**Project start: cart-mounted welding cobot station**

A rental firm wants a hand-pushed station with a six-axis collaborative arm for MIG/MAG welding. Small workshops will hire it by the week. Their staff are new to robots, doors and pallets knock the units, and the firm's own fitters repair them between hires. Plan for 300 a year.

**Welding and arm**
- Up to 350 A at 60% duty, from a 380 V three-phase supply of 12.5 kW.
- 5 kg at the flange, which must follow ISO 9409-1-50-4-M6; 180°/s at every joint.
- The wire tip reaches 800 mm from the arm's vertical axis at table height.
- It works beside people without a fence (ISO/TS 15066). The arm is sealed to IP54.

**Work**
- The station has its own table, 900 to 1,200 mm high, for parts of 350 x 400 mm. It carries 1,000 N anywhere in the work area.
- Two people can also set the arm on a customer's steel table, up to 1 m from the cart's side.

**Moving and standing**
- With the arm folded, it passes a 1,000 mm doorway and is at most 1,600 mm long.
- At most 350 kg with gas and wire. One person pushes it on a smooth floor.
- It doesn't tip on a 5° slope, wherever the arm points.

**What it must take**
- A 40 L gas cylinder, 230 mm in diameter, 1,384 mm high, 60 kg full.
- A 15 kg wire spool, 272 x 103 mm, bore 52 mm.
- Torches with the Euro connector.
- An 11-inch tablet, 262 x 168 x 9 mm, for programming.

**Safety**
- An emergency stop is in reach at the cart, and of a person teaching up to 3 m away (ISO 13850).
- No welding current may return through the protective earth.

## Design

**What has to stand where**

Three heavy things set the layout: the cylinder, the welding source and the arm. The cylinder is 1,384 mm tall and can't go under a table of 1,200 mm at most, so it stands outside at the rear, strapped to a rack. The source (555 x 240 x 484 mm, 30 kg) goes inside at the front, with its panel under a sloping lid. I could put the wire feeder on the table, but it would take the space of the workpiece. It hangs in a tray on one side instead. That makes the cart lopsided, which I must watch in tipping.

The table is 1,088 mm high. In front of the arm's base 436 x 460 mm stay free.

Two fixed wheels of 285 mm run under the handle end and two braked swivel casters under the cylinder end. The casters are rated at 150 kg each, so the pair could carry 300 of the 310 kg that I estimate for the loaded station, and the wheels bear more than the other 10 kg. Two chassis rails of 40 x 40 x 1.5 mm tube span the 956 mm between them. With all the weight and the table's 1,000 N in the middle they bend with 4,041 N x 956 / 4 / 5,715 mm³ = 169 MPa, which S235 takes.

**An arm that leaves its cart**

Bolting the arm down would be stiffest, but the arm must also go to a customer's table. Clamps need an edge within reach. Three switchable magnets need only steel, so the deck is 8 mm S235; an aluminium one would be useless here. At the shoulder drive's peak of 150 N m, the base tips about a line 274 mm from the far magnet's centre, which asks 150 / 0.274 = 550 N of it. The magnet is rated at 5.3 kN on thick steel. The deck is thinner and its holes take 6% of the surface, so the real pull has to be measured.

The arm's cable has 1.9 m between its plug and the gland that holds it. The spare length hangs in a loop behind the electrical plate and draws out through the deck.

**Reach, and what it costs the shoulder**

The torch puts the wire tip 476 mm below the flange. With the tip at table height, the wrist stands 302 mm above the shoulder. Links of 425 and 395 mm then reach √(820² − 302²) + 130 = 892 mm.

Stretched level, 5 kg at 950 mm ask 47 N m of J2. With the arm's own weight I estimate 129 N m. The motor holds 1.8 N m x 100 x 0.75 = 135 N m without end, and the brake 2 x 100 = 200 N m. The size 25 strain wave reducer is rated at 67 N m for life and 150 N m at peak. A larger one would add weight at the elbow, which the shoulder then carries too. Welding needs only the torch and grip out there, but stretched level the arm alone already asks 129 − 47 = 82 N m. The model still has size 25; of J1 to J3 only J2 needs a larger one, although that makes a third module.

The wrist has the same weakness. A load centred 150 mm beyond the flange lies up to 282 mm from J4: 5 x 9.81 x 0.282 = 13.8 N m, before the wrist's own weight. The small reducer is rated at 7.8 N m, with a peak of 28 N m; its motor holds 0.25 x 100 x 0.75 = 18.8 N m.

180°/s means 3,000 rpm at the motors. The large ones run 3,400 rpm unloaded, so little torque is left at full speed.

**Six joints from two sizes**

J1 to J3 share one joint module, J3 with a fused drive board, and J4 to J6 a smaller one, J5 with a longer nose. A fitter then stocks two kinds of motor, reducer and brake. Each joint has a frameless motor, reducer, brake, two encoders and a drive board round a hollow shaft. 48 V and the data pair pass through the middle, out of reach of spatter.

Flange bolts between modules would need a wider rim. I use radial cone-point screws, six M8 or six M5, whose seats lie 0.25 mm off, so that they wedge the shoulders tight. I estimate that the large coupling opens at 310 N m; that has to be tested.

The link tubes are bonded over 80 mm. At 150 N m the forearm's elbow joint sees 6 x 150,000 / (73 x 80²) = 1.9 MPa. This stress falls with the square of the length: half the lap would see 7.7 MPa, which is more than I trust such a bond with for life.

The large housings come to 900 a year. That justifies a gravity die with a sand core in A356, with bores and seats machined afterwards. The elbow, at 300 a year, is sand-cast round a curved core. Flanges, shafts and caps are turned.

**Welding current, earth and stops**

The deck is part of the welding circuit. If it touched the frame, current could return through the earth wire. It therefore lies on 3 mm laminate strips, with insulating bushes round its screws, and has its own 50 mm² return lead. 350 A at 60% heats this as 350 x √0.6 = 271 A would. The magnetic base insulates the arm in the same way.

One stop button sits on the feeder side, one on the door side and one by the handle. A fourth is on a hand-held pendant with an enabling switch and a cord that draws out to 4.5 m. Each stops arc, wire and gas at once. After 0.3 s the contactors drop and the brakes close.

**The torch hose**

The 30 mm hose must feed wire without much drag. From the feeder it turns in one arc of 160 mm radius, climbs through the cabinet, leaves by the rear wall, rises behind the arm and slides through a guide on the forearm. I estimate 610° of bends in all. At a friction of 0.15 the rolls push e^(0.15 x 10.6) = 4.9 N for each newton at the tip. For work on another table, a 3.6 m spare package hangs on a peg.

**Sheet, tube and the way together**

At 300 a year the cart is laser-cut sheet and sawn tube, folded, rolled, welded and powder coated; press tools wouldn't pay. The 1.2 mm skins have large rolled corners without seams. Small nylon pieces are printed from powder.

The chassis gets its wheels first, then the source and the electrical plate, which is equipped and mostly wired there. The cabinet is lowered over them and bolted from below. Front door, console, magnetic base, arm, torch, feeder and cylinder follow. For service the joint caps unscrew and the side door opens on the electrical plate. The source leaves through the front door once its stand is out.

**Check against the brief**

- Supply: missed by about 0.4 kW, and the real draw is to be tested. By their ratings the source takes 12 kW, the arm 48 V x 7 A = 0.34 kW, the controls about 0.1 kW. But 350 A at 32 V make 11.2 kW in the arc alone, which leaves the source little for losses. Even at a good 90% efficiency the station would draw 11.2 / 0.9 + 0.34 + 0.1 = 12.9 kW. Would the firm rather ask for a stronger supply, or weld with less than 350 A? 350 A at 60% is the source's and torch's rating in free air; the cabinet's heat still needs a sum.
- 5 kg: not shown. Even near the flange only 135 − 129 = 6 N m are spare at J2, on an estimated weight. Centred 150 mm beyond the flange, the load adds 5 x 9.81 x (1.102 − 0.95) = 7.5 N m at J2, about 136 N m in all, which its motor holds for a short time only. J2, J4 and J5 also exceed their reducers' life ratings in the worst poses. They need larger reducers, and J2 a stronger motor. Life is to be tested.
- 180°/s: to be tested under load, after working out the torque left at 3,000 rpm; the large motors may need a faster winding.
- Reach: met, 892 mm against 800 mm.
- Table: height and area met. 1,000 N at the front edge puts 1,235 N on the nearest cross rail: 1,235 x 404 / 4 / 1,548 mm³ = 81 MPa, which it takes. But the middle posts stand on the 3 mm platform, 57 mm outside the chassis rails, so the platform's bending must be calculated, and outriggers added if it is too weak, before the load is tested.
- Second table: not shown. About 1.7 m of cable draw out above the deck, and a base centred 1 m beyond the feeder tray stands at least 1.43 m from the cable's hole, so little is left for slack, and less if the table only starts there: the cable must be longer. I still have to add up the weight for two carriers. Changing the hose means opening the forearm guide with a screwdriver.
- Size: the cart is 820 mm wide and 1,449 mm long. The folded arm's outline is to be tested.
- Mass: 310 kg estimated, under 350 kg, so met. Pushing by one person is to be tested.
- 5° slope: I estimate tipping at 8.2° in the worst case, with 5 kg stretched over the feeder and no cylinder. To be tested; the cart is moved only with the arm folded.
- Cylinder, spool, tablet, Euro connector and flange: met at the brief's sizes; the flange has four M6 on a 50 mm circle. The cylinder has to be lifted onto a platform 183 mm high, which is a weak spot. It needs a trolley that grips the 60 kg cylinder round its body, above the rack, and winches it up; this isn't in the model yet.
- Stops: the pendant's 4.5 m of cord cover the 3 m except beyond the cylinder end, where 0.3 m to the lid, 1.3 m along the cart and 3 m make 4.6 m: it must be longer. With a fixed button on the feeder side alone, anyone at the door side or the handle would first have to take the pendant out from under the lid, so each of these places has its own button in the same stop circuit. From the cylinder end one must still step round to a side. This weak spot stays open until that end has its own button, and reach at the cart is to be tested. The station can't be released before the firm has settled the supply, for which the model has no remedy yet, and the arm's safe limits are set and proven.
- Earth: to be tested. The layout keeps both poles off the frame. Bare, the work clamp could touch earthed metal as it hangs on its lead, so a silicone pocket on a cord covers it whenever it isn't on the work. This helps only if the user puts the pocket back on, so a monitor of earth current that stops the source is still missing.
- IP54: lip seals and O-rings are fitted; to be tested.
- Knocks: not shown. Tray and peg stick out furthest, and their strength must be checked before release.
- Work without a fence: to be tested. There are no torque sensors, so contact is judged from motor current, and joint travel is limited by software alone. Stretched with the torch pointing outward, the wire tip can move at 3.14 x (0.82 + 0.1 + 0.476) = 4.4 m/s from one joint alone, so the controller is bought with safety-rated limits on speed, force and travel. It has to be proven that the drive boards' readings are sure enough for them, and measured contact forces must set the speed, which may slow the work.

design.py (build123d, millimetres) builds the pieces and their assembly, and ends with product, the parts list, where each made piece names the folder of its shop programs. Part 1 of 6:

FILE: design.py
"""Cart-mounted MIG/MAG welding station with a six-axis collaborative arm on a magnetic base."""

from collections import defaultdict, namedtuple
from math import atan2, cos, degrees, hypot, pi, radians, sin, sqrt, tan
from types import SimpleNamespace as Sizes

from build123d import *


PITCH = {2: 0.4, 2.5: 0.45, 3: 0.5, 4: 0.7, 5: 0.8, 6: 1, 8: 1.25, 10: 1.5, 12: 1.75, 20: 1.5, 22: 1, 25: 1.5, 33: 2}  # ISO 261; from M20 on, the fine threads of panel fittings
CAP_HEAD = {2: (3.8, 1.5), 2.5: (4.5, 2), 3: (5.5, 2.5), 4: (7, 3), 5: (8.5, 4), 6: (10, 5), 8: (13, 6), 10: (16, 8)}  # ISO 4762: head, key
COUNTERBORE = {2: 4.5, 2.5: 5.5}  # for these heads: the stock drill at or next above DIN 974-1
SUNK_HEAD = {4: (8.96, 2.5)}  # ISO 10642: head, key
CONE_POINT = {5: (1.25, 2.5), 8: (2, 4)}  # ISO 4027: tip, key
BUTTON_HEAD = {4: (7.6, 2.2, 2.5), 6: (10.5, 3.3, 4), 8: (14, 4.4, 5)}  # ISO 7380: head, height, key
NUT = {4: (7, 3.2), 5: (8, 4.7), 6: (10, 5.2), 8: (13, 6.8), 20: (24, 4), 25: (30, 4)}  # ISO 4032 and the M20 and M25 lock nuts: flats, height
LOCK_NUT_H = {4: 5, 5: 6.2, 6: 7, 8: 9.2}  # ISO 10511
CLINCH_NUT = (7.9, 2, 5.4, 0.9)  # M4: body and shank, each diameter and height
DRILL_POINT = 118
LEAD_IN = 0.5  # chamfer on spigots, bores and shaft ends
SLIP = 0.04  # play of a locating spigot
BOND = 0.05  # gap for retaining compound
DRAW = 0.25  # a coupling's cone-point screws lie so much deeper in the socket than their seats, and wedge its shoulder tight
BOARD_T = 1.6
TIE_MOUNT = (13, 1.6, 4.6)  # foot, its thickness, height of the bridge

# Platform and running gear
PLATFORM_X, PLATFORM_W, PLATFORM_R = (-605, 835), 500, 155
PLATFORM_Z, PLATFORM_T, SKIRT_H = 183, 3, 45
CHASSIS_TUBE, CHASSIS_WALL = 40, 1.5
CHASSIS_Y, CHASSIS_END, CROSS_X, TIE_X = 140, 790, (-385, -285), (190, 740)
AXLE_X, AXLE_D, AXLE_BRACKET_Y, AXLE_BRACKET_T = -338, 20, 238, 6
WHEEL_D, WHEEL_W, WHEEL_Y, WHEEL_RIM, WHEEL_HUB, WHEEL_HUB_L, WHEEL_RIBS = 285, 55, 260, 228, 44, 40, 8
WHEEL_WASHER, WHEEL_PLAY = (30, 8.4, 2), 1.5  # end float between spacer and washer: more than the sawn and welded chassis scatters
CASTER_AT, CASTER_H, CASTER_D, CASTER_W, CASTER_TRAIL = (618, 204), 132, 100, 40, 36
CASTER_PLATE, CASTER_HOLES, CASTER_PAD = (100, 85, 4), (80, 60), (110, 490, 8)
# Cabinet
CABINET_X, CABINET_W, CABINET_R, SKIN_T = (-585, 580), 466, 140, 1.2
DECK_Z, DECK_T, DECK_FRONT = 1088, 8, -313
DECK_HOLE, DECK_PITCH, DECK_GRID, DECK_FIRST = 10, (35, 37), (24, 11), -276
DECK_STRIP, DECK_SEAL_T, DECK_WASHER = (36, 400), 2.4, (12, 6.4, 1.6)  # laminate between the deck and each cross rail, silicone round its edge
DECK_SLEEVE = Sizes(d=8, bore=6.2, collar=13, collar_t=1.5, length=4)  # round the deck's screws
RETURN_CELL, RETURN_SPACER, RETURN_LUG_T, RETURN_WASHER = (10.5, 1.5), (22, 10.5, 12), 3, (20, 10.5, 2)  # the deck's welding return, so many pitches into its grid
GROMMET_HOLE, LEAD_HOLE, PORT, SPACER, BUTTON_HOLE = 24, 28, (64, 40), (12, 6.6), 22.3  # the last to IEC 60947-5-1, D22
CABLE_AT = (490, 70)  # the arm's cable runs through the deck, behind the pedestal
FRAME_TUBE, FRAME_WALL, POST_FOOT_T = 30, 1.5, 8
POST_X, REAR_POST_Y, RAIL_X, RAIL_BOLT_Y = (-320, 141), 36, (-320, -225, 141, 270, 425), 130
PAN_T, BAFFLE_W, BAFFLE_PLAY = 0.8, 444, 3  # spatter pan under the deck, air baffle round the welder
BAFFLE_PENDANT, BAFFLE_MAINS, BAFFLE_STOP = (175, 720), (-165, 790), (-165, 955)  # y and z of its socket and its two ports
EXHAUST, EXHAUST_AT = (50, 66), ((-528, -74), (-528, 0), (-528, 74), (-442, 165), (-335, -160), (-335, 160))  # in the floor of the front bay
SEAM = 2  # gap round the doors
SIDE_DOOR_X, SIDE_DOOR_Z = (157, 438), (257, 982)
FRONT_DOOR_X, FRONT_DOOR_Z = -418, (186, 794)
WINDOW_W, WINDOW_Z, PANE_T, PANE_LAP = 108, (272, 767), 3, 12
PANE_TAPE_T = 1.1  # foam tape lets the pane grow on the steel door
DOOR_RIB_W, DOOR_RIB_T, DOOR_PIVOT, DOOR_PIN, PIVOT_LUG_T = 22, 3, (-499, 209), 6, 6
DOOR_STOP_ARM = 70
CATCH, CATCH_Y, CATCH_SCREW_Y, PLUNGER, CATCH_TRAVEL = (50, 18, 12), -220, (-199, -183), (8, 35, 4), (-1.5, 20)  # the plunger's diameter, length and stand-out
VENT_W, VENT_PITCH_Z, VENT_ROWS = 6, 17.5, 10
LOW_VENT_L, LOW_VENT_PITCH, LOW_VENT_COLUMNS, LOW_VENT_AT = 38, 48.5, 9, (-90, 340)
DOOR_VENT_L, DOOR_VENT_PITCH, DOOR_VENT_X, DOOR_VENT_Z = 28, 38, 376, (404, 836)
LATCH_AT, LATCH, LATCH_CUT, LATCH_SPINDLE = (200, 626), (32, 146, 5), (24, 122), 48
HINGE_IN, HINGE_DEEP, HINGE_L, DOOR_HINGE_Z = 9, 6, 16, (360, 880)
# Console
SLOPE, SLOPE_X, SLOPE_R, CONSOLE_T = 58, -419, 140, 2  # the slope meets the deck's level at SLOPE_X
LID_EDGE, LID_R, LID_HINGE_Y = ((28, 197), (130, 172), (205, 118)), 20, 150  # (down the slope, half width)
PULL_S, PULL, LEDGE_D = 188, (14, 80, 24), 8
LID_STOP, LID_STOP_LAP = (16, 170), 7
SWITCH_PLATE_X, SWITCH_PLATE = -416, (100, 130)  # behind the front door
ISOLATOR, ISOLATOR_AT = (110, 80, 65), (-178, 640)  # height, width, depth; y and z
STOP_AT, RESET_AT, CHARGER_AT = (0, 850), (250, 1015), (300, 1015)  # on the feeder side: the emergency stop under the tablet's swing, the other two behind it
DOOR_STOPS = ((0, 850), (-390, 900))  # on the door side: one beside the table, one in reach from the handle
ANTENNA, ANTENNA_AT = (46, 15, 12), (340, 975)  # the router's, outside the steel skin and behind the tablet: diameter, height and neck; x and z
STOP_PANEL = Sizes(d=76, t=1.2, pcd=62, opening=44)  # it comes off from outside with the button and its wires
PENDANT, PENDANT_AT = (70, 150, 38), (-380, 875)  # the hand-held stop, parked on the welder's side under the lid: x and z
# Handle and cable peg
BOSS_AT, BOSS_D, BAR_AT, BAR_END_D, HANDLE_T = (-274, 948), 124, (-423, 1151), 60, 18
BAR_D, BAR_WALL, BAR_SEAT, BAR_SEAT_D, HANDLE_BEVEL = 35, 2.5, 12, 35.2, 1.5
BOSS_CAP_D, BOSS_CAP_T, BOSS_RECESS, BOSS_RECESS_D, BOSS_PCD, BACKING = 108, 3, 2, 108.4, 50, (62, 110, 8)
PEG_D, PEG_WALL, PEG_END, PEG_DISC_D, PEG_DISC_T, PEG_PLUG, PEG_ROD = 100, 3, 499, 112, 6, 16, 255
# Cylinder and rack
BOTTLE_X, BOTTLE_D, BOTTLE_H = 720, 230, 1384
RACK_T, RACK_BACK_X, RACK_BACK_Y, RACK_SIDE_Y, RACK_END_X, RACK_ANGLE = 3, 603, (22, 54), 119, 710, 45
RACK_TOP, RACK_FOOT, RACK_BOLT_Y, RACK_BOLT_Z = (1105, 1080, 1030), 30, REAR_POST_Y, (300, 860)
RACK_FOOT_AT = (0.2, 0.6)  # bolts, as parts of the web's width
RACK_CUT, RACK_CUT_Z, RACK_CUT_PITCH = (56, 66, 22), 643, (78, 274)  # width, long side, short side
SPINE = (20, 100, 715, 2)
STRAP_Z, STRAP_W, STRAP_T, STRAP_X = (360, 945), 22, 1.5, 692
HOSE_D, HOSE_OUTLET, HOSE_PORT = 30, (82, 965), (110, 54)  # y and z in the rear wall; with its grommet out, a port passes the hose's Euro plug, and a hand
HOSE_BEND, HOSE_LEAN = 160, 23.5  # the hose's one arc from the feeder's socket: its radius, and its lean toward the cabinet
HOSE_INLET, HOSE_INLET_RISE = (-245, 582), 25  # x and z in the feeder-side skin, behind the coils of spare lead; the port slants with the hose
HOSE_CLIP_AT, HOSE_CLIP_RISE, CLIP_STUD_L = (148, 733), 19, 12  # x and z of its stud, inside the feeder-side middle post
HOSE_CLIP = Sizes(out=34, wall=3, wide=16, mouth=25, foot=14, reach=16)  # the hose snaps into it from above
FEEDER_PORT, WORK_PORT = (235, 285), (-200, 665)  # x and z in the feeder-side skin
GAS_INLET = (-78, 940)  # y and z in the rear wall, beside the cylinder and in reach through the side door
# Feeder tray
TRAY_X, TRAY_Y, TRAY_Z, TRAY_T, TRAY_BEND_R = (-107, 444), 502, (165, 379), 4, 5
TRAY_NOSE, TRAY_R, TRAY_BOLT_X, TRAY_BOLT_Z = (-15, 225), 45, (-60, 90, 245, 395), 147
# Tablet holder
TABLET, TABLET_AT = (262, 168, 9), (265, 379, 988)
CRADLE, CRADLE_CORNER, CRADLE_BUMPER, JAW = (278, 186, 22), 10, (30, 2), (78, 5)
LINK_W, LINK_H, LINK_L, LINK_Z, LINK_Y, LINK_SWING = 38, 33, 180, 900, 266, 19
FRICTION_WASHER, CHARGE_SLOT = (35, 8.4, 1.6), 16
JAW_SCREW_X, JAW_SCREW_Z, JAW_LIP, JAW_TRAVEL, JAW_WINDOW = 18, 6.5, (13, 5.5), 6, (64, 46, 70)  # the window's width, height and upper edge
JAW_PIN, JAW_SPRING = (6, 8, 12, 3), Sizes(wire=0.9, outer=10.2, coils=5, free=22, fitted=17)  # shank, collar, head and its height
PIVOT_SEAT, PIVOT_WASHER, DISC_SPRING = (17, 12.5), (16, 8.4, 1.6), (16, 8.2, 0.9, 0.1)  # DIN 2093 A 16: outside, bore, thickness, cone as fitted

# Welder, with its panel under the lid. To change it, a stacker's fork goes in between the stand's cheeks; with these out, it is lowered and drawn through the front door
WELDER_X, WELDER_W, WELDER_Z, WELDER_H, WELDER_FEET = (-495, 60), 240, 466, 484, ((-240, 0), 90, 12)
STAND_X, STAND_Y, STAND_T, STAND_FLANGE, STAND_SCREW_Z = (-303, 40), 110, 3, 36, 100
WELDER_SOCKETS = {"work": (-50, 610), "wire": (-50, 550), "deck": (-50, 670)}  # y and z on its back; the first and the last are its negative pole
FAN, FAN_AT, FAN_HOLES, FILTER_T = (120, 38), (330, -58), 105, 10  # in the floor of the electrical bay
# Electrical plate behind the side door
PANEL_X, PANEL_Y, PANEL_TOP, PANEL_T, PANEL_FOOT, PARTITION_Y = (141, 536), 30, 950, 3, 32, -150
PARTITION_WAYS = ((130, 240, 485), (130, 110, 690))  # width, height and middle of the hand and cable ways
STAY, STAY_X, STAY_GRIP = (40, 6), RAIL_X[3:], 22  # forks that hold the plate's upper edge
CONTROLLER, CONTROLLER_AT = (245, 180, 45), (332, 830)
SUPPLY, SUPPLY_AT = (295, 127, 41), (345, 300)
DIN_X, DIN_Z = (156, 536), 560  # top-hat rail 35 x 7.5, EN 60715
DIN_UNITS = {"Earth terminals": (30, 60, 45), "Mains contactor": (54, 84, 70), "Welder breaker": (54, 84, 70), "Control breaker": (36, 84, 70), "Mains filter": (40, 90, 70),
             "Safety relay": (23, 100, 110), "Contactor": (45, 80, 85), "Control supply": (40, 90, 100), "Router": (30, 90, 75)}  # width, height, depth
PLATE_TIES = {"cabinet earth": (165, 810, 90), "filter earth": (275, 470, 0), "controller earth": (200, 665, 90), "frame earth": (165, 370, -90), "router link": (505, 730, 90)}  # x, z, turn
ARM_CABLE_GLAND, ARM_CABLE_LOOP = (505, 905), (340, 110, 240)  # x and z in the plate; far side, depth and bottom of the loop of spare cable behind it
MAINS_INLET, EARTH_STUD = (-475, -142), (162, -40)  # in the floor
LOCK_WASHER, LUG_T = (10, 5.3, 0.6), 1  # on the earth stud
BOND_X, BOND_Y, BOND_Z, STUD_COLLAR = RAIL_X[3:], (-20, -185), 900, 0.8  # earth studs under two cross rails and on the side door
EARTH_STUD_L, CONSOLE_STUD_L = 16, 25
# Wire feeder and spare leads
FEEDER_Y, FEEDER_FRAME_D, FEEDER_GRIP = (278, 456), 16, (175, 576)
FEEDER_SIDE = ((-92, 250), (190, 250), (190, 602), (-92, 428))  # centre line of its tubular side frames
SPOOL_AT, SPOOL_D, SPOOL_Y, SPOOL_BORE = (342, 440), 272, (295, 398), 52
SPOOL_PLAY, SPOOL_ARM_T, SPOOL_CHEEK_T = 0.3, 32, 13
EURO_SOCKET, EURO_PLUG_L = (-100, sum(FEEDER_Y) / 2, 292), 90
FEEDER_BACK, FEEDER_SOCKETS = 176, {"weld": (345, 280), "control": (382, 272), "gas": (378, 300)}  # y and z
FEEDER_EMBOSS, FEEDER_DOOR_SCREWS, FEEDER_BRIDGE = ((-52, 285), (122, 285), (122, 498), (-52, 398)), ((162, 396), (162, 500)), (205, 275)  # the bridge joins the handles, so far up the slope
FEEDER_SEAM = (154, 260, 565)  # the edge of its door: x, from z, to z
FEEDER_BOLT_X, SKID_W = (0, 320), 30
HOSE_COIL = Sizes(d=30, y=270, turns=2.9, half_w=172, half_h=228, wander=5, flare=0)
LEAD_COIL = Sizes(d=20, y=378, turns=4.75, half_w=126, half_h=205, wander=14, flare=6)  # its last half turn stands out, which makes room for the clamp's pocket

# Magnetic base; heights from the deck
ARM_X = 332
MAGNET_ANGLES, MAGNET_R, MAGNET_W, MAGNET_H, MAGNET_POST_R = (60, 180, 300), (72, 207), 72, 66, 156
MAGNET_SCREW_R, MAGNET_SCREW_Z = (125, 180), (14, 30)
LEVER_Z, LEVER_SPAN, LEVER_D, LEVER_POST_D = 99, (-36, 126), (21, 28), 18
MAGNET_ROTOR = (40, 15, 35)  # which the lever turns inside the bought magnet: diameter, height and depth of its foot
PEDESTAL_R, PEDESTAL_T, PEDESTAL_KNEE, PEDESTAL_LEAN, PEDESTAL_TOP_W = 78, 4, 75, 15, 84
PEDESTAL_WINDOW, PEDESTAL_WINDOW_Z, PEDESTAL_EYES = (66, 40, 9), 43, (4, 41, 69)  # the eyes' diameter, half spacing and height
PEDESTAL_H, PEDESTAL_PLATE_T, PEDESTAL_BORE, PEDESTAL_PCD = 101, 8, 40, 90
INSULATOR_D, INSULATOR_T, ADAPTER_D, ADAPTER_T = 160, 3, 178, 18
SLEEVE = Sizes(d=11, bore=8.4, collar=24, collar_t=2, length=6.5, floor=7)
BASE_WASHER, BASE_DOWEL = (20, 8.4, 2), (8, 20)
ARM_PLUG_TURN, ARM_PLUG_EXIT = 12, (36, 0, -52)  # toward the pedestal's rear window
# Arm: distances between the axes
SHOULDER_Z, UPPER_ARM, FOREARM, WRIST_LINK, FLANGE_OUT = 152, 425, 395, 130, 100
POSE = {"J1": 21, "J2": -89.2, "J3": 79.6, "J4": -83, "J5": -90, "J6": 9}
RANGE = {"J1": (-175, 175), "J2": (-265, 85), "J3": (-160, 160), "J4": (-265, 85), "J5": (-175, 175), "J6": (-175, 175)}
RATIO, SPEED, PAYLOAD = 100, 180, 5
FOOT_D, FOOT_RIM, FOOT_CONE, FOOT_PCD, FOOT_POCKET, FOOT_FLARE, FOOT_TURN, FOOT_DOWEL, FOOT_SLOT_W, FOOT_SLOT_H = 149, 11, 60, 132, 15, 38, 60, 8, 8.04, 14
UPPER_TUBE, FORE_TUBE = (88, 80), (79, 72)  # outside, bore
TUBE_LAP = 80  # each end's sleeve is bonded over about a diameter of the tube, with slow-curing retaining compound on bare faces
COLLAR = (14, 26)  # the upper arm's end fittings: straight, and to the end of the taper
UPPER_TIES, FORE_TIES = (180, 245), (165, 255)  # cable ties in the tubes, between the sleeves, from J2 and J3
LINK_PIN = (3, 6)  # it clocks each bonded end of a link
WRIST_COLLAR, ELBOW_L, ELBOW_WALL = 4, 75, 6
RUNNING_GAP, BLEND = 0.5, 3
RADIAL_ANGLES, DOWEL_ANGLE = (45, 90, 135, 225, 270, 315), 67.5
BUS_WAY, MOTOR_WAY, BRAKE_WAY = 0, 120, 240  # cable notches, from the branch
PLUG_ANGLES = {"J1": 31, "J2": -31, "J3": 150, "J4": 270}  # on a drive board: bus from the hollow shaft, bus from the branch, motor, brake
OUTPUT_FACE, SEAL_W, OUTPUT_RING_T, SHAFT_PILOT, RELIEF = 5, 4, 3, 3, 0.2  # a relief lets a bearing pass on to its seat
SPRING_ROOM, SPRING_WAVES, BEARING_OUT = 1.6, 3, 1  # the wave spring as fitted; the rotor bearing stands so far out of its plate
READER_H, ENCODER_GAP = 0.9, 0.5  # an encoder reader under the drive board, and the air between it and its ring
# Joint modules. Z runs from the output seam to the cap; +X is the branch. An encoder ring's poles are the pairs and the pole width of its master track,
LARGE = Sizes(
    name="Large", d=116, length=137, cap_end=156, centre=76, face=62, nose=0, rated=67, peak=150,
    spigot=80, socket=11, radial_m=8, radial_l=20, cone=Sizes(z=5, mouth=7.7, pilot=3), dowel=(4, 10, 46), window=(26, 71, 103),
    seal_d=112, nose_bore=110.5, flange_d=103, cup=66, cup_floor=-2, pilot=40, hub=(25, 16),
    gear_d=110, gear_t=9, gear_body=90, seat=24, gear_end=51.5, gear_screws=(12, 4, 16, 51), output_d=76, output_screws=(12, 4, 12, 28),
    input_d=42, input_shaft=35, input_bore=29, input_end=57.5, input_screws=(6, 3, 20, 17.75),
    stator_d=85, stator_bore=63, stack=(58, 75), winding=5.5, rim=2.2, rotor_bore=51, collar=54, shoulder=82, hub_top=73.5,
    bearing=(25, 28.8, 37, 7), spring_t=0.4, plate=(84, 93), room=100, plate_screws=(3, 3, 14, 45.5), notch=(34, 16),
    shaft_d=24, shaft_bore=18, flat=0.8, brake=(68, 16), brake_screws=(3, 3, 22, 30), tube=(16.8, 14), tube_bearing=(17, 19, 23, 4), tube_bearing_z=77,
    motor_ring=(55, 38), motor_poles=(64, 1.28), output_ring=36, output_poles=(32, 1.5), ring_seat=16, standoff=(3, 25, 42), board_d=92, board_bore=17, board_notch=(39, 13), plug_r=35,
    ring=(98, 3.5, 1.5), cap_screws=(4, 2.5, 25, 53.5), cord=1.5)
SMALL = Sizes(
    name="Small", d=79, length=100, cap_end=120, centre=57, face=45, nose=0, rated=7.8, peak=28,
    spigot=56, socket=9, radial_m=5, radial_l=12, cone=Sizes(z=4, mouth=5, pilot=2), dowel=(2, 6, 30.5), window=(18, 53, 80),
    seal_d=74, nose_bore=72, flange_d=66, cup=44, cup_floor=-1, pilot=22, hub=(13, 13),
    gear_d=70, gear_t=7, gear_body=54, seat=21, gear_end=37, gear_screws=(8, 3, 12, 31), output_d=45, output_screws=(8, 3, 10, 17),
    input_d=27, input_shaft=18, input_bore=14, input_end=43.5, input_screws=(4, 2, 16, 10.5),
    stator_d=50, stator_bore=35, stack=(46.5, 54.5), winding=4, rim=1.6, rotor_bore=26, collar=31, shoulder=48, hub_top=56,
    bearing=(15, 17.9, 24, 5), spring_t=0.3, plate=(64, 71), room=67, plate_screws=(3, 2.5, 12, 29), notch=(19, 12),
    shaft_d=14, shaft_bore=11, flat=0.6, brake=(44, 12), brake_screws=(3, 2, 16, 19), tube=(9.8, 8), tube_bearing=(10, 11.6, 15, 4), tube_bearing_z=50,
    motor_ring=(44, 30), motor_poles=(32, 2), output_ring=29, output_poles=(32, 1.28), ring_seat=9.2, standoff=(2.5, 20, 26.5), board_d=60, board_bore=9, board_notch=(26, 9), plug_r=22.5,
    ring=(65, 3, 1), cap_screws=(3, 2, 25, 36), cord=1)
LONG = Sizes(**{**vars(SMALL), "nose": WRIST_LINK - SMALL.centre - SMALL.face})  # J5 has a longer nose
# Tool flange, ISO 9409-1-50-4-M6, and what it carries. Z runs out of the flange's face, +X toward the torch
ISO_D, ISO_BOSS, ISO_PCD, ISO_RECESS, ISO_DOWEL = 63, 3, 50, 31.5, 6
TOOL_L, TOOL_FLOOR, TOOL_BORE = FLANGE_OUT - SMALL.centre, 10, 14
TOOL_BOARD_D, TOOL_BOARD_R, TOOL_BOARD_ANGLES, TOOL_SPACER = 53, 22, (0, 90, 250), 3
BUTTON_D, BUTTON_Z, BUTTON_ANGLES = 12, -18, (21, 111)
GRIP_L, GRIP_SHAPE = 125, ((24, 57), (42, 63), (70, 67), (100, 66), (118, 70))  # (z, diameter)
CORE_D, CORE_FLANGE, CORE_FLAT, CORE_PCD = 38, 8, 15, 24
GRIP_DOWEL, GRIP_PLAY = (3, 8, -32.5), 0.3  # the shell is keyed to the bracket plate, which seats on the core alone
PAD_X, PAD_W, PAD_Z, PAD_WALL = 33, 44, (42, 120), 5.3
KEY_BOARD, KEY_BOARD_X, KEY_ROOM_W, MEMBRANE_T, CORE_SLOT = (76, 38), 23.1, 35, 0.5, (7, 18)
KEYS = {"Mode key": ((10, 14), [(62, -8)]), "Menu key": ((10, 14), [(62, 8)]), "Small key": ((7, 8), [(75, 0), (75, 11), (86, -11), (86, 0), (86, 11)]), "Record key": ((7, 8), [(75, -11)]),
        "Start key": ((12, 14), [(104, 8)]), "Stop key": ((12, 14), [(104, -8)])}  # (length, width), [(z, y)]
BRACKET_D, BRACKET_T, BRACKET_W, BRACKET_TONGUE = 77, 9, 34, 76
CRANK_T, CRANK_START, CRANK_END, CRANK_SCREWS = 10, 46, -48, (-70, -57)
TORCH_AT, TORCH_TILT, NOZZLE_TILT = (180, 172), 22, 44  # the top of the clamp, on the torch's axis
HOLDER_D, HOLDER_H, HOLDER_WEB, HOLDER_TAIL, HOLDER_EAR, HOLDER_SLIT = 50, 40, 20, 75, (35, 16), 2
TORCH_D, TORCH_SLEEVE_D, TORCH_NUT_Z, TORCH_TOP = 34, 38, -135, -320
NECK_D, NECK_BEND, NECK_OUT, NOZZLE_D, NOZZLE_L, STICK_OUT = 14, 229, 52, 28, 68, 8
GUIDE_S, GUIDE_H, GUIDE_D, GUIDE_BORE, GUIDE_W, GUIDE_STEM = 190, 68, 45, 32, 26, (16, 22)  # hose guide on the forearm


# ---------------------------------------------------------------- features

UP, DOWN = (0, 0, 1), (0, 0, -1)
ON_BASE = (Align.CENTER, Align.CENTER, Align.MIN)
Drill = namedtuple("Drill", "at along d depth tap sink seat ream", defaults=(0, 0, None, False))  # tap: thread depth; sink: countersink; seat: counterbore (d, depth)
Bend = namedtuple("Bend", "start end angle radius")  # the flange lies to the left of start -> end


def polar(radius, angle):
    return radius * cos(radians(angle)), radius * sin(radians(angle))


def evenly(count, first=0):
    return [first + k * 360 / count for k in range(count)]


def chamfered(points):
    """The corners of a turned section, given as (diameter, z) or (diameter, z, chamfer), as (radius, z)."""
    plain, corners = [Vector(p[0] / 2, p[1]) for p in points], []
    for k, point in enumerate(points):
        sides = (plain[k - 1], plain[(k + 1) % len(plain)])
        corners += [plain[k] + (side - plain[k]).normalized() * point[2] for side in sides] if len(point) > 2 else [plain[k]]
    return [(corner.X, corner.Y) for corner in corners]


def turned(points):
    """The half section of a round piece, to revolve about Z."""
    return Face(Wire.make_polygon([(r, 0, z) for r, z in chamfered(points)]))


def ring(outer, bore, z0, z1):
    return turned([(bore, z0), (outer, z0), (outer, z1), (bore, z1)])


def outline(points, plane=Plane.XY):
    """A face through corners (x, y) or (x, y, fillet radius), laid on a plane."""
    face = Face(Wire.make_polygon([p[:2] for p in points]))
    for p in points:
        if len(p) > 2:
            face = face.fillet_2d(p[2], [face.vertices().sort_by_distance((p[0], p[1], 0))[0]])
    return plane.location * (face if face.normal_at().Z > 0 else -face)


def block(x, y, z, radius=0):
    """A block between two values on each axis, with rounded upright edges."""
    solid = Solid.make_box(x[1] - x[0], y[1] - y[0], z[1] - z[0], Plane((x[0], y[0], z[0])))
    return solid.fillet(radius, solid.edges().filter_by(Axis.Z)) if radius else solid


def rod(d, start, along, length):
    return Solid.make_cylinder(d / 2, length, Plane(start, z_dir=along))


def tapped(at, along, d, length):
    return Drill(at, along, d, length + 3 * PITCH[d], tap=length)


def tapped_through(at, along, d, wall):
    return Drill(at, along, d, wall + 3.6 * PITCH[d], tap=wall + 2 * PITCH[d])


def circle_of(radius, angles, z):
    return [(*polar(radius, a), z) for a in angles]


def shifted(holes, frame):
    plane = Plane(frame)
    return [h._replace(at=tuple(plane.from_local_coords(h.at)), along=tuple(plane.from_local_coords(h.along) - plane.origin)) for h in holes]


def drill(holes):
    """Hole feature: plain, tapped, countersunk or counterbored, ending in the drill's point; with no depth, the countersink's cone alone."""
    cutters = []
    for h in holes:
        core = h.d - PITCH[h.d] if h.tap else h.d
        mouth = [(h.sink, -0.01), (h.sink, 0), (h.d, (h.sink - h.d) / 2)] if h.sink else [(h.seat[0], 0), h.seat, (h.d, h.seat[1])] if h.seat else [(h.d, 0)]
        thread = [(h.d, h.tap), (core, h.tap)] if h.tap else []
        bottom = [*thread, (core, h.depth), (0, h.depth + core / 2 / tan(radians(DRILL_POINT / 2)))]
        section = turned([(0, mouth[0][1]), *(mouth + bottom if h.depth else mouth[:2] + [(0, h.sink / 2)])])
        cutters.append(Plane(h.at, z_dir=h.along).location * Solid.revolve(section, 360, Axis.Z))
    add(cutters, mode=Mode.SUBTRACT)


def threads_of(holes):
    return [{"male": False, "d": h.d, "pitch": PITCH[h.d], "from": list(h.at), "to": list(Vector(h.at) + Vector(h.along) * h.tap)} for h in holes if h.tap]


def male_thread(d, z0, z1):
    return [{"male": True, "d": d, "pitch": PITCH[d], "from": [0, 0, z0], "to": [0, 0, z1]}]


def set_screw_thread(d, length):
    return male_thread(d, 0, (d - CONE_POINT[d][0]) / 2 - length)


def gland_hole(thread):
    return thread + 0.5


def k_factor(radius, t):
    return 0.38 if radius <= t else 0.43 if radius <= 3 * t else 0.5


def allowance(angle, radius, t):
    return radians(abs(angle)) * (radius + k_factor(radius, t) * t)


def bent_zone(zone, t, width, bend, hinge):
    """The part of a blank between y = 0 and width, wrapped round the bend; a curved edge stays square to the sheet."""
    box, turn = zone.bounding_box(), abs(bend.angle)
    rib = lambda x0, x1, over: Wire.make_polygon([(x0, 0, -over), (x1, 0, -over), (x1, 0, t + over), (x0, 0, t + over)])
    solid = Solid.revolve(Face(rib(box.min.X, box.max.X, 0)), turn, hinge)
    for edge in zone.edges().filter_by(GeomType.LINE, reverse=True):
        way = 1 if zone.is_inside(edge @ 0.5 - Vector(1, 0, 0)) else -1
        points = [edge @ 0 - (edge % 0) * 4, *(edge @ (k / 12) for k in range(13)), edge @ 1 + (edge % 1) * 4]
        solid = solid.cut(Solid.make_loft([rib(p.X, box.center().X + way * box.size.X, 2).rotate(hinge, turn * p.Y / width) for p in points])).solid()
    return solid


def fold(blank, t, bends):
    """Sheet-metal feature: thickens a flat blank and folds it, the outermost bends first."""
    rest, done = blank, []
    for bend in bends:
        line, width = Vector(bend.end) - Vector(bend.start), allowance(bend.angle, bend.radius, t)
        frame = Plane(Vector(bend.start), x_dir=line, z_dir=UP).location * Pos(0, -width / 2)
        band = lambda y0, y1: frame * outline([(0, y0), (line.length, y0), (line.length, y1), (0, y1)])
        hinge = Axis((0, 0, t + bend.radius), (1, 0, 0)) if bend.angle > 0 else Axis((0, 0, -bend.radius), (-1, 0, 0))
        swung = lambda solid: frame * (Pos(0, -width) * frame.inverse() * solid).rotate(hinge, abs(bend.angle))
        beyond = band(width, 3000)
        done = [(spot, swung(solid) if beyond.is_inside(spot) else solid) for spot, solid in done]
        done += [(face.center(), swung(Solid.extrude(face, (0, 0, t)))) for face in (rest & beyond).faces()]
        done += [(face.center(), frame * bent_zone(frame.inverse() * face, t, width, bend, hinge)) for face in (rest & band(0, width)).faces()]
        rest = rest - band(0, 3000)
    add([Solid.extrude(face, (0, 0, t)) for face in rest.faces()] + [solid for _, solid in done])


def bend_at_x(x, side, angle, radius, span=(-2000, 2000)):
    """A bend along Y that folds what lies toward +x (side 1) or -x."""
    return Bend((x, span[side > 0]), (x, span[side < 0]), angle, radius)


def bend_at_y(y, side, angle, radius, span=(-2000, 2000)):
    return Bend((span[side < 0], y), (span[side > 0], y), angle, radius)


# ---------------------------------------------------------------- standard parts


def make_screw(d, length):
    head, key = CAP_HEAD[d]
    with BuildPart() as screw:
        revolve(turned([(0, -length), (d, -length, 0.12 * d), (d, 0), (head, 0), (head, d, 0.08 * d), (0, d)]))
        with BuildSketch(Plane.XY.offset(d)):
            RegularPolygon(key / 2, 6, major_radius=False)
        extrude(amount=-0.55 * d, mode=Mode.SUBTRACT)
    return screw.part


def make_countersunk_screw(d, length):
    head, key = SUNK_HEAD[d]
    with BuildPart() as screw:
        revolve(turned([(0, -length), (d, -length, 0.1 * d), (d, (d - head) / 2), (head, 0), (0, 0)]))
        with BuildSketch():
            RegularPolygon(key / 2, 6, major_radius=False)
        extrude(amount=-0.4 * d, mode=Mode.SUBTRACT)
    return screw.part


def make_button_screw(d, length):
    head, high, key = BUTTON_HEAD[d]
    with BuildPart() as screw:
        revolve(turned([(0, -length), (d, -length, 0.12 * d), (d, 0), (head, 0), (head, 0.15 * high), (0.8 * head, 0.65 * high), (0.5 * head, high), (0, high)]))
        with BuildSketch(Plane.XY.offset(high)):
            RegularPolygon(key / 2, 6, major_radius=False)
        extrude(amount=-0.6 * high, mode=Mode.SUBTRACT)
    return screw.part


def make_set_screw(d, length):
    tip, key = CONE_POINT[d]
    with BuildPart() as screw:
        revolve(turned([(0, -length), (tip, -length), (d, (d - tip) / 2 - length), (d, 0, 0.08 * d), (0, 0)]))
        with BuildSketch():
            RegularPolygon(key / 2, 6, major_radius=False)
        extrude(amount=-0.6 * d, mode=Mode.SUBTRACT)
    return screw.part


def make_nut(d):
    flats, high = NUT[d]
    with BuildPart() as nut:
        with BuildSketch():
            RegularPolygon(flats / 2, 6, major_radius=False)
            Circle(d / 2, mode=Mode.SUBTRACT)
        extrude(amount=high)
    return nut.part


def make_lock_nut(d):
    flats, high = NUT[d]
    with BuildPart() as nut:
        add(make_nut(d))
        revolve(turned([(d, high), (0.94 * flats, high), (0.8 * flats, LOCK_NUT_H[d]), (d, LOCK_NUT_H[d])]))
    return nut.part


def make_clinch_nut():
    body, high, shank, deep = CLINCH_NUT
    with BuildPart() as nut:
        revolve(turned([(4, -deep), (shank, -deep), (shank, 0), (body, 0), (body, high), (4, high)]))
    return nut.part


def make_tapping_screw():
    with BuildPart() as screw:  # pan head, 2.2 x 9.5
        revolve(turned([(0, -9.5), (0.4, -9.5), (2.2, -7.7), (2.2, 0), (4.2, 0), (4.2, 1.8, 0.7), (0, 1.8)]))
        with BuildSketch(Plane.XY.offset(1.8)):
            Rectangle(2, 0.5)
            Rectangle(0.5, 2)
        extrude(amount=-1, mode=Mode.SUBTRACT)
    return screw.part


def make_ring(outer, bore, high):
    """Washers, spacers and wave springs."""
    with BuildPart() as piece:
        revolve(ring(outer, bore, 0, high))
    return piece.part


def make_dowel(d, length):
    with BuildPart() as pin:
        revolve(turned([(0, 0), (d, 0, 0.1 * d), (d, length, 0.1 * d), (0, length)]))
    return pin.part


def standoff_threads(d, length):
    return male_thread(d, 0, -2 * d) + threads_of([tapped((0, 0, length), DOWN, d, 2 * d + 0.5)])


def make_standoff(d, length):
    with BuildPart() as post:
        with BuildSketch():
            RegularPolygon(d / 2 + 1, 6, major_radius=False)
        extrude(amount=length)
        add(rod(d, (0, 0, 0), DOWN, 2 * d))
        add(rod(d, (0, 0, length), DOWN, 2 * d + 0.5), mode=Mode.SUBTRACT)
    return post.part


def make_tie_mount(bore=0):
    """The wires run along X over its bridge; in a tube, its adhesive pad takes the shape of the bore."""
    side, foot, high = TIE_MOUNT
    with BuildPart() as mount:
        Box(side, side, foot, align=ON_BASE)
        Box(side - 3, 3, high, align=ON_BASE)
        add(block((-3, 3), (-2, 2), (foot, high - 1)), mode=Mode.SUBTRACT)
        if bore:
            add(rod(bore, (-side, 0, bore / 2), (1, 0, 0), 2 * side), mode=Mode.INTERSECT)
    return mount.part


def make_grommet(hole, bore, wall):
    with BuildPart() as grommet:
        revolve(turned([(bore, -2), (hole + 5, -2, 1), (hole + 5, 0), (hole, 0), (hole, wall), (hole + 5, wall), (hole + 5, wall + 2, 1), (bore, wall + 2)]))
    return grommet.part


def make_port_grommet(port):
    with BuildPart() as grommet:
        for over, z, high, mode in ((5, -2, 2, Mode.ADD), (0, 0, SKIN_T, Mode.ADD), (5, SKIN_T, 2, Mode.ADD), (-8, -2, SKIN_T + 4, Mode.SUBTRACT)):
            with BuildSketch(Plane.XY.offset(z)):
                SlotOverall(port[0] + over, port[1] + over)
            extrude(amount=high, mode=mode)
    return grommet.part


# ---------------------------------------------------------------- sizes that follow from those above

HALF_W, INNER_W = CABINET_W / 2, CABINET_W / 2 - SKIN_T
CORNER_X, CORNER_Y = (CABINET_X[0] + CABINET_R, CABINET_X[1] - CABINET_R), HALF_W - CABINET_R
CORNER_ARC = allowance(90, CABINET_R - SKIN_T, SKIN_T)
UNDER_Z, POST_Y = PLATFORM_Z - PLATFORM_T, INNER_W - FRAME_TUBE / 2
PAN_Z, RETURN_AT = DECK_Z - DECK_T - PAN_T, (DECK_FIRST + RETURN_CELL[0] * DECK_PITCH[0], RETURN_CELL[1] * DECK_PITCH[1])
FRAME_TOP = PAN_Z - INSULATOR_T
REAR_POST_X, RAIL_Z, ROOF_Z = CABINET_X[1] - SKIN_T - FRAME_TUBE / 2, FRAME_TOP - FRAME_TUBE / 2, FRAME_TOP - FRAME_TUBE
POSTS = [(x, s * POST_Y) for x in POST_X for s in (-1, 1)] + [(REAR_POST_X, s * REAR_POST_Y) for s in (-1, 1)]
BRACKET_Z = LINK_Z + LINK_H + FRICTION_WASHER[2]
ROLL_X = SLOPE_X + SLOPE_R * tan(radians(SLOPE / 2))  # where the console starts to curve down
ROLL_ARC = allowance(SLOPE, SLOPE_R - CONSOLE_T, CONSOLE_T)
SLOPE_TOP = (ROLL_X - SLOPE_R * sin(radians(SLOPE)), DECK_Z - SLOPE_R * (1 - cos(radians(SLOPE))))
HANDLE_L = hypot(BAR_AT[0] - BOSS_AT[0], BAR_AT[1] - BOSS_AT[1])
LUG_Z = FRONT_DOOR_Z[1] - SEAM + FRONT_DOOR_Z[0] - PLATFORM_Z + 0.2

RACK_WEB = (RACK_SIDE_Y - RACK_BACK_Y[1]) / sin(radians(RACK_ANGLE))
TUBES = {  # width, height, wall, length
    "chassis_rail": (CHASSIS_TUBE, CHASSIS_TUBE, CHASSIS_WALL, CHASSIS_END - CROSS_X[1] - CHASSIS_TUBE / 2),
    "chassis_cross_tube": (CHASSIS_TUBE, CHASSIS_TUBE, CHASSIS_WALL, PLATFORM_W - 2 * PLATFORM_T),
    "chassis_tie": (CHASSIS_TUBE, CHASSIS_TUBE, CHASSIS_WALL, 2 * CHASSIS_Y - CHASSIS_TUBE),
    "post": (FRAME_TUBE, FRAME_TUBE, FRAME_WALL, FRAME_TOP - PLATFORM_Z - POST_FOOT_T),
    "cross_rail": (FRAME_TUBE, FRAME_TUBE, FRAME_WALL, 2 * POST_Y - FRAME_TUBE),
    "front_rail": (FRAME_TUBE, FRAME_TUBE, FRAME_WALL, POST_X[1] - POST_X[0] - FRAME_TUBE),
    "rear_rail": (FRAME_TUBE, FRAME_TUBE, FRAME_WALL, RAIL_X[-1] - POST_X[1]),
    "rear_tie": (FRAME_TUBE, FRAME_TUBE, FRAME_WALL, REAR_POST_X - RAIL_X[-1] - FRAME_TUBE),
    "rack_spine": (SPINE[0], SPINE[1], SPINE[3], SPINE[2]),
}
TUBES["rear_post"] = TUBES["post"]


# ---------------------------------------------------------------- chassis


def tube_holes(name):
    """A bolt clamps the far wall only: the near one is opened for its head, nut or spacer."""
    w, _, wall, length = TUBES[name]
    bolted = lambda spots, opening, hole=6.6: [Drill((w / 2, *at), (-1, 0, 0), d, depth) for d, depth in ((hole, w + 1), (opening, wall + 1)) for at in spots]
    if name == "cross_rail":
        return bolted([(0, length / 2 + s * RAIL_BOLT_Y) for s in (-1, 1)], 14, DECK_SLEEVE.d + 0.2)
    if name == "rear_post":
        return bolted([(0, z - PLATFORM_Z - POST_FOOT_T) for z in RACK_BOLT_Z], 17)
    if name == "rack_spine":
        return bolted([(s * RACK_BOLT_Y, z - PLATFORM_Z) for s in (-1, 1) for z in RACK_BOLT_Z], SPACER[0] + 0.5)
    return [Drill((w / 2, 0, length / 2), (-1, 0, 0), 4, wall + 1)]  # vent for welding


def make_tube(name):
    w, h, wall, length = TUBES[name]
    with BuildPart() as tube:
        with BuildSketch():
            RectangleRounded(w, h, 2 * wall)
            RectangleRounded(w - 2 * wall, h - 2 * wall, wall, mode=Mode.SUBTRACT)
        extrude(amount=length)
        drill(tube_holes(name))
    return tube.part


def make_tube_plug(name):
    w, h, wall, length = TUBES[name]
    with BuildPart() as plug:
        for inset, high, mode in ((0.5, 3, Mode.ADD), (wall, -12, Mode.ADD), (wall + 2, -12, Mode.SUBTRACT)):
            with BuildSketch(Plane.XY.offset(length)):
                RectangleRounded(w - 2 * inset, h - 2 * inset, max(2 * wall - inset, 1))
            extrude(amount=high, mode=mode)
    return plug.part


def rack_frame(side):
    """X runs along the lattice web from the back outward, Y up; the sheet's lower face looks toward +y."""
    along = Vector(*polar(1, side * RACK_ANGLE))
    return Plane((RACK_BACK_X, side * RACK_BACK_Y[1], 0), x_dir=along, z_dir=along.cross(Vector(UP))).location * Pos(0, 0, -RACK_T * (side > 0))


def rack_foot_spots():
    return [tuple(Plane(rack_frame(s)).from_local_coords((RACK_WEB * f, 0, RACK_T / 2 - s * (RACK_FOOT - 10 - RACK_T / 2))))[:2] for s in (-1, 1) for f in RACK_FOOT_AT]


def catch_spots():
    return [(FRONT_DOOR_X - SEAM + PLUNGER[2] + 4.5, y) for y in CATCH_SCREW_Y]


def door_stop_spot():
    """The inner edge of the open front door's rib meets the head of this screw."""
    return DOOR_PIVOT[0] + INNER_W - DOOR_RIB_W - DOOR_PIVOT[1] - CAP_HEAD[6][0] / 2, DOOR_PIVOT[1] - DOOR_STOP_ARM


def platform_holes():
    """These threads locate the pivot and give the earth bare metal; a nut on each takes the pull."""
    return [tapped_through((*spot, PLATFORM_T), DOWN, 5, PLATFORM_T) for spot in (DOOR_PIVOT, EARTH_STUD)]


def platform_blank():
    with BuildSketch() as blank:
        with Locations((sum(PLATFORM_X) / 2, 0)):
            RectangleRounded(PLATFORM_X[1] - PLATFORM_X[0], PLATFORM_W, PLATFORM_R)
        with Locations(POSTS):
            Circle(4.5, mode=Mode.SUBTRACT)
        with Locations(MAINS_INLET):
            Circle(gland_hole(25) / 2, mode=Mode.SUBTRACT)
        with Locations(rack_foot_spots() + stand_foot_spots() + panel_foot_spots() + [door_stop_spot()]):
            Circle(3.3, mode=Mode.SUBTRACT)
        with Locations(catch_spots()):
            Circle(2.25, mode=Mode.SUBTRACT)
        with Locations(*EXHAUST_AT):
            RectangleRounded(*EXHAUST, 6, mode=Mode.SUBTRACT)
        with Locations(FAN_AT):
            Circle(FAN[0] / 2 - 3, mode=Mode.SUBTRACT)
            with GridLocations(FAN_HOLES, FAN_HOLES, 2, 2):
                Circle(2.25, mode=Mode.SUBTRACT)
    return blank.sketch


def make_platform():
    with BuildPart() as plate:
        extrude(platform_blank(), PLATFORM_T)
        drill(platform_holes())
    return plate.part


def skirt_sheet(side):
    """Half of the platform's rim, from the middle of the front to the middle of the rear."""
    radius = PLATFORM_R - PLATFORM_T
    arc, x0, x1 = allowance(90, radius, PLATFORM_T), PLATFORM_X[0] + PLATFORM_R, PLATFORM_X[1] - PLATFORM_R
    with BuildSketch() as blank:
        with Locations(((x0 + x1) / 2, UNDER_Z - SKIRT_H / 2)):
            Rectangle(x1 - x0 + 2 * arc + PLATFORM_W - 2 * PLATFORM_R, SKIRT_H)
        with Locations((AXLE_X, WHEEL_D / 2 - AXLE_D / 2)):
            SlotCenterToCenter(AXLE_D, AXLE_D + 2, rotation=90, mode=Mode.SUBTRACT)
        if side > 0:
            with Locations([(x, TRAY_BOLT_Z) for x in TRAY_BOLT_X]):
                Circle(4.5, mode=Mode.SUBTRACT)
    return blank.sketch, PLATFORM_T, [bend_at_x(x0 - arc / 2, -1, 90 * side, radius), bend_at_x(x1 + arc / 2, 1, 90 * side, radius)]


def make_skirt(side):
    with BuildPart() as skirt:
        fold(*skirt_sheet(side))
    return skirt.part


def axle_bracket_blank():
    x0, x1, top = CROSS_X[0] + CHASSIS_TUBE / 2 - AXLE_X, CROSS_X[1] - CHASSIS_TUBE / 2 - AXLE_X, UNDER_Z - WHEEL_D / 2
    with BuildSketch() as blank:
        add(outline([(x0, top), (x0, -18, 12), (x1, -18, 12), (x1, top)]))
        Circle(AXLE_D / 2 + 0.1, mode=Mode.SUBTRACT)
    return blank.sketch


def make_axle_bracket():
    with BuildPart() as bracket:
        extrude(axle_bracket_blank(), AXLE_BRACKET_T)
    return bracket.part


def axle_holes():
    return [tapped((0, 0, s * (WHEEL_Y + WHEEL_HUB_L + WHEEL_PLAY)), (0, 0, -s), 8, 18) for s in (-1, 1)]


def make_axle():
    with BuildPart() as axle:
        Cylinder(AXLE_D / 2, 2 * axle_holes()[1].at[2])
        drill(axle_holes())
    return axle.part


def make_tyre():
    with BuildPart() as tyre:
        revolve(outline([(WHEEL_RIM / 2, 0), (WHEEL_D / 2, 0, 16), (WHEEL_D / 2, WHEEL_W, 16), (WHEEL_RIM / 2, WHEEL_W)], Plane.XZ))
    return tyre.part


def make_wheel():
    with BuildPart() as wheel:
        revolve(turned([(AXLE_D + 0.1, 0), (WHEEL_RIM, 0), (WHEEL_RIM, WHEEL_W, 2), (WHEEL_HUB - 8, WHEEL_W), (WHEEL_HUB - 8, WHEEL_HUB_L), (AXLE_D + 0.1, WHEEL_HUB_L)]))
        with BuildSketch(Plane.XY.offset(WHEEL_W)):
            Circle(WHEEL_RIM / 2 - 17)
            Circle(WHEEL_HUB / 2, mode=Mode.SUBTRACT)
            with PolarLocations(WHEEL_RIM / 4, WHEEL_RIBS):
                Rectangle(WHEEL_RIM / 2, 2.5, mode=Mode.SUBTRACT)
        extrude(amount=-4, mode=Mode.SUBTRACT)
    return wheel.part


def make_hub_cap():
    with BuildPart() as cap:
        revolve(turned([(0, 0), (WHEEL_HUB - 12, 0), (WHEEL_HUB - 12, -7), (WHEEL_HUB - 8, -7, 0.6), (WHEEL_HUB - 8, 0), (WHEEL_HUB, 0), (WHEEL_HUB, 2.5, 1.2), (0, 2.5)]))
    return cap.part


def caster_holes():
    return [Drill((a * CASTER_HOLES[0] / 2, b * CASTER_HOLES[1] / 2, CASTER_H - CASTER_PLATE[2]), UP, 9, CASTER_PLATE[2]) for a in (-1, 1) for b in (-1, 1)]


def caster_pad_holes():
    return [tapped_through((h.at[0], h.at[1] + s * CASTER_AT[1], CASTER_PAD[2]), DOWN, 8, CASTER_PAD[2]) for h in caster_holes() for s in (-1, 1)]


def caster_pad_blank():
    with BuildSketch() as blank:
        RectangleRounded(*CASTER_PAD[:2], 8)
        SlotOverall(90, 50, rotation=90, mode=Mode.SUBTRACT)
        with Locations([(x - CASTER_AT[0], y) for x, y in rack_foot_spots()]):  # a socket reaches the rack's nuts
            Circle(9, mode=Mode.SUBTRACT)
        with Locations([(x - CASTER_AT[0] - 10, y) for x, y in POSTS[4:]]):  # room for the rear posts' screws
            SlotCenterToCenter(20, 20, mode=Mode.SUBTRACT)
    return blank.sketch


def make_caster_pad():
    with BuildPart() as pad:
        extrude(caster_pad_blank(), CASTER_PAD[2])
        drill(caster_pad_holes())
    return pad.part


def make_caster_plate():
    with BuildPart() as plate:
        with BuildSketch(Plane.XY.offset(CASTER_H)):
            RectangleRounded(*CASTER_PLATE[:2], 8)
        extrude(amount=-CASTER_PLATE[2])
        revolve(turned([(0, CASTER_H - 1), (66, CASTER_H - 1), (66, CASTER_H - 12), (16, CASTER_H - 12), (16, CASTER_H - 19.2), (26, CASTER_H - 19.2), (26, CASTER_H - 22), (0, CASTER_H - 22)]))
        drill(caster_holes())
    return plate.part


def make_caster_fork():
    top, hub, inner = CASTER_H - 12.05, CASTER_D / 2, CASTER_W / 2 + 3
    with BuildPart() as fork:
        extrude(outline([(-28, top), (-24, top - 32, 20), (CASTER_TRAIL - 6, hub - 14, 8), (CASTER_TRAIL + 16, hub - 10, 8), (CASTER_TRAIL + 12, top - 22, 10), (28, top)], Plane.XZ), inner + 3, both=True)
        add(block((-60, 90), (-inner, inner), (0, top - 7)), mode=Mode.SUBTRACT)
        add(rod(72, (0, 0, top), DOWN, 7))
        revolve(ring(72, 66, top - 24, top - 6).rotate(Axis.Z, 135), revolution_arc=90)  # skirt round the front of the head
        add(rod(16.1, (0, 0, top), DOWN, 7), mode=Mode.SUBTRACT)
        add(rod(12, (CASTER_TRAIL, -inner - 6, hub), (0, 1, 0), 2 * inner + 12))
        with BuildSketch(Plane.XZ.offset(inner + 6), Plane.XZ.offset(-inner - 12)):  # head and nut of the axle bolt
            with Locations((CASTER_TRAIL, hub)):
                RegularPolygon(6.5, 6, major_radius=False)
        extrude(amount=6)
        with BuildSketch(Plane.YZ.offset(CASTER_TRAIL - 16)):  # the brake's stirrup
            add(outline([(-inner - 6, hub - 18), (inner + 6, hub - 18), (inner + 6, hub + 60, 5), (-inner - 6, hub + 60, 5)]))
            add(outline([(-inner - 3, hub - 18), (inner + 3, hub - 18), (inner + 3, hub + 57), (-inner - 3, hub + 57)]), mode=Mode.SUBTRACT)
        extrude(amount=36)
    return fork.part


def make_caster_wheel():
    half = CASTER_W / 2
    with BuildPart() as wheel:
        revolve(outline([(6.05, -half - 2.8), (14, -half - 2.8), (14, -half), (CASTER_D / 2, -half, 7), (CASTER_D / 2, half, 7), (14, half), (14, half + 2.8), (6.05, half + 2.8)], Plane.XZ))
    return wheel.part


# ---------------------------------------------------------------- cabinet


def post_foot_blank():
    with BuildSketch() as blank:
        RectangleRounded(FRAME_TUBE, FRAME_TUBE, 2 * FRAME_WALL)
    return blank.sketch


def post_foot_holes():
    return [tapped_through((0, 0, POST_FOOT_T), DOWN, 8, POST_FOOT_T)]


def make_post_foot():
    with BuildPart() as foot:
        extrude(post_foot_blank(), POST_FOOT_T)
        drill(post_foot_holes())
    return foot.part


def roof(x):
    """Height of the console's face."""
    if x > SLOPE_TOP[0]:
        return DECK_Z - SLOPE_R + sqrt(SLOPE_R**2 - (ROLL_X - x) ** 2)
    return DECK_Z - (SLOPE_X - x) * tan(radians(SLOPE))


def boss_spots():
    return [polar(BOSS_PCD / 2, a) for a in evenly(4, degrees(atan2(BAR_AT[1] - BOSS_AT[1], BAR_AT[0] - BOSS_AT[0])))]


def tablet_bolt_spots():
    return [(TABLET_AT[0] + h.at[0], BRACKET_Z + h.at[2]) for h in tablet_bracket_holes()[1:]]


def stop_panel_spots():
    return [polar(STOP_PANEL.pcd / 2, a) for a in evenly(3, 90)]


def skin_sheet(side, outlet=True):
    """Half of the white skin, from the middle of the front band to the middle of the rear wall; side -1 has the door."""
    front, rear = CORNER_X[0] - CORNER_ARC - CORNER_Y, CORNER_X[1] + CORNER_ARC + CORNER_Y
    corner = [(CORNER_X[0] - CORNER_ARC * k / 12, roof(CORNER_X[0] - CABINET_R * sin(pi * k / 24))) for k in range(13)]
    with BuildSketch() as blank:
        with BuildLine():
            Polyline(corner[-1], (front, corner[-1][1]), (front, FRONT_DOOR_Z[1]), (FRONT_DOOR_X, FRONT_DOOR_Z[1]), (FRONT_DOOR_X, PLATFORM_Z), (rear, PLATFORM_Z), (rear, DECK_Z), (ROLL_X, DECK_Z))
            RadiusArc((ROLL_X, DECK_Z), corner[0], -SLOPE_R)
            Spline(corner)
        make_face()
        with Locations([(BOSS_AT[0] + x, BOSS_AT[1] + z) for x, z in boss_spots()] + [(rear - RACK_BOLT_Y, z) for z in RACK_BOLT_Z]):
            Circle(3.5, mode=Mode.SUBTRACT)
        if side < 0:
            with Locations((sum(SIDE_DOOR_X) / 2, sum(SIDE_DOOR_Z) / 2)):
                Rectangle(SIDE_DOOR_X[1] - SIDE_DOOR_X[0], SIDE_DOOR_Z[1] - SIDE_DOOR_Z[0], mode=Mode.SUBTRACT)
            with Locations(LOW_VENT_AT), GridLocations(LOW_VENT_PITCH, VENT_PITCH_Z, LOW_VENT_COLUMNS, VENT_ROWS):
                SlotOverall(LOW_VENT_L, VENT_W, mode=Mode.SUBTRACT)
            with Locations(*DOOR_STOPS):
                Circle(STOP_PANEL.opening / 2, mode=Mode.SUBTRACT)
            with Locations([(a + x, b + z) for a, b in DOOR_STOPS for x, z in stop_panel_spots()]):
                Circle(CLINCH_NUT[2] / 2, mode=Mode.SUBTRACT)
            with Locations((rear + GAS_INLET[0], GAS_INLET[1])):
                Circle(gland_hole(20) / 2, mode=Mode.SUBTRACT)
        else:
            with Locations([(STOP_AT[0] + x, STOP_AT[1] + z) for x, z in stop_panel_spots()]):
                Circle(CLINCH_NUT[2] / 2, mode=Mode.SUBTRACT)
            if outlet:
                with Locations((rear - HOSE_OUTLET[0], HOSE_OUTLET[1])):
                    SlotOverall(*HOSE_PORT, rotation=90, mode=Mode.SUBTRACT)
            with Locations(HOSE_INLET):
                SlotOverall(*HOSE_PORT, rotation=HOSE_INLET_RISE, mode=Mode.SUBTRACT)
            with Locations(FEEDER_PORT):
                SlotOverall(*PORT, mode=Mode.SUBTRACT)
            with Locations(WORK_PORT):
                Circle(gland_hole(25) / 2, mode=Mode.SUBTRACT)
            with Locations(STOP_AT):
                Circle(STOP_PANEL.opening / 2, mode=Mode.SUBTRACT)
            with Locations(RESET_AT, CHARGER_AT):
                Circle(BUTTON_HOLE / 2, mode=Mode.SUBTRACT)
            with Locations(ANTENNA_AT):
                Circle(gland_hole(20) / 2, mode=Mode.SUBTRACT)
            with Locations(tablet_bolt_spots()):
                Circle(3.3, mode=Mode.SUBTRACT)
    radius = CABINET_R - SKIN_T
    return blank.sketch, SKIN_T, [bend_at_x(CORNER_X[0] - CORNER_ARC / 2, -1, 90 * side, radius), bend_at_x(CORNER_X[1] + CORNER_ARC / 2, 1, 90 * side, radius)]


def make_skin(side):
    with BuildPart() as skin:
        fold(*skin_sheet(side, outlet=False))
        if side > 0:  # the hose's outlet reaches into the rolled corner
            with BuildSketch(Plane.YZ.offset(CABINET_X[1])):
                with Locations((HOSE_OUTLET[1], HALF_W - HOSE_OUTLET[0])):
                    SlotOverall(*HOSE_PORT)
            extrude(amount=-5, mode=Mode.SUBTRACT)
    return skin.part


def stop_panel_blank():
    with BuildSketch() as blank:
        Circle(STOP_PANEL.d / 2)
        Circle(BUTTON_HOLE / 2, mode=Mode.SUBTRACT)
        with Locations(stop_panel_spots()):
            Circle(2.25, mode=Mode.SUBTRACT)
    return blank.sketch


def make_stop_panel():
    with BuildPart() as panel:
        extrude(stop_panel_blank(), STOP_PANEL.t)
    return panel.part


def make_hose_clip():
    """Its stud stands on the origin, with its collar in a recess; the hose runs along Y and snaps in from +X."""
    c, bore = HOSE_CLIP, HOSE_D / 2 + 0.2
    with BuildPart() as clip:
        with BuildSketch(Plane.XZ.offset(-c.reach)):
            Rectangle(c.foot, c.out, align=(Align.CENTER, Align.MIN))
            with Locations((0, c.out)):
                Circle(bore + c.wall)
                Circle(bore, mode=Mode.SUBTRACT)
                Rectangle(HOSE_D, c.mouth, align=(Align.MIN, Align.CENTER), mode=Mode.SUBTRACT)
        extrude(amount=c.wide / 2, both=True)
        add(block((-c.foot / 2, c.foot / 2), (-c.foot / 2, c.reach), (0, c.wall), 3))
        drill([Drill((0, 0, 0), UP, 5.5, c.wall, seat=(7, 1))])
    return clip.part


def backing_blank():
    with BuildSketch() as blank:
        RectangleRounded(*BACKING[:2], 5)
    return blank.sketch


def backing_holes():
    return [tapped_through((*spot, BACKING[2]), DOWN, 6, BACKING[2]) for spot in boss_spots()]


def make_backing_plate():
    with BuildPart() as plate:
        extrude(backing_blank(), BACKING[2])
        drill(backing_holes())
    return plate.part


def tablet_backing_blank():
    """It takes the tablet holder's load past the skin to the middle post."""
    x0, x1, z0, z1 = POST_X[1] + FRAME_TUBE / 2, TABLET_AT[0] + 45, BRACKET_Z - 8, BRACKET_Z + LINK_H + 8
    with BuildSketch() as blank:
        add(outline([(x0, z0), (x1, z0, 5), (x1, z1, 5), (x0, z1)]))
    return blank.sketch


def tablet_backing_holes():
    return [Drill((*spot, BACKING[2]), DOWN, 7, BACKING[2] + 1) for spot in tablet_bolt_spots()]


def make_tablet_backing():
    with BuildPart() as plate:
        extrude(tablet_backing_blank(), BACKING[2])
        drill(tablet_backing_holes())
    return plate.part


def deck_plan(inset):
    """The cabinet's top, so far inside the skin and the console."""
    front, half, rear, radius = DECK_FRONT + inset, INNER_W - inset, CABINET_X[1] - SKIN_T - inset, CABINET_R - SKIN_T - inset
    return outline([(front, -half), (rear, -half, radius), (rear, half, radius), (front, half)])
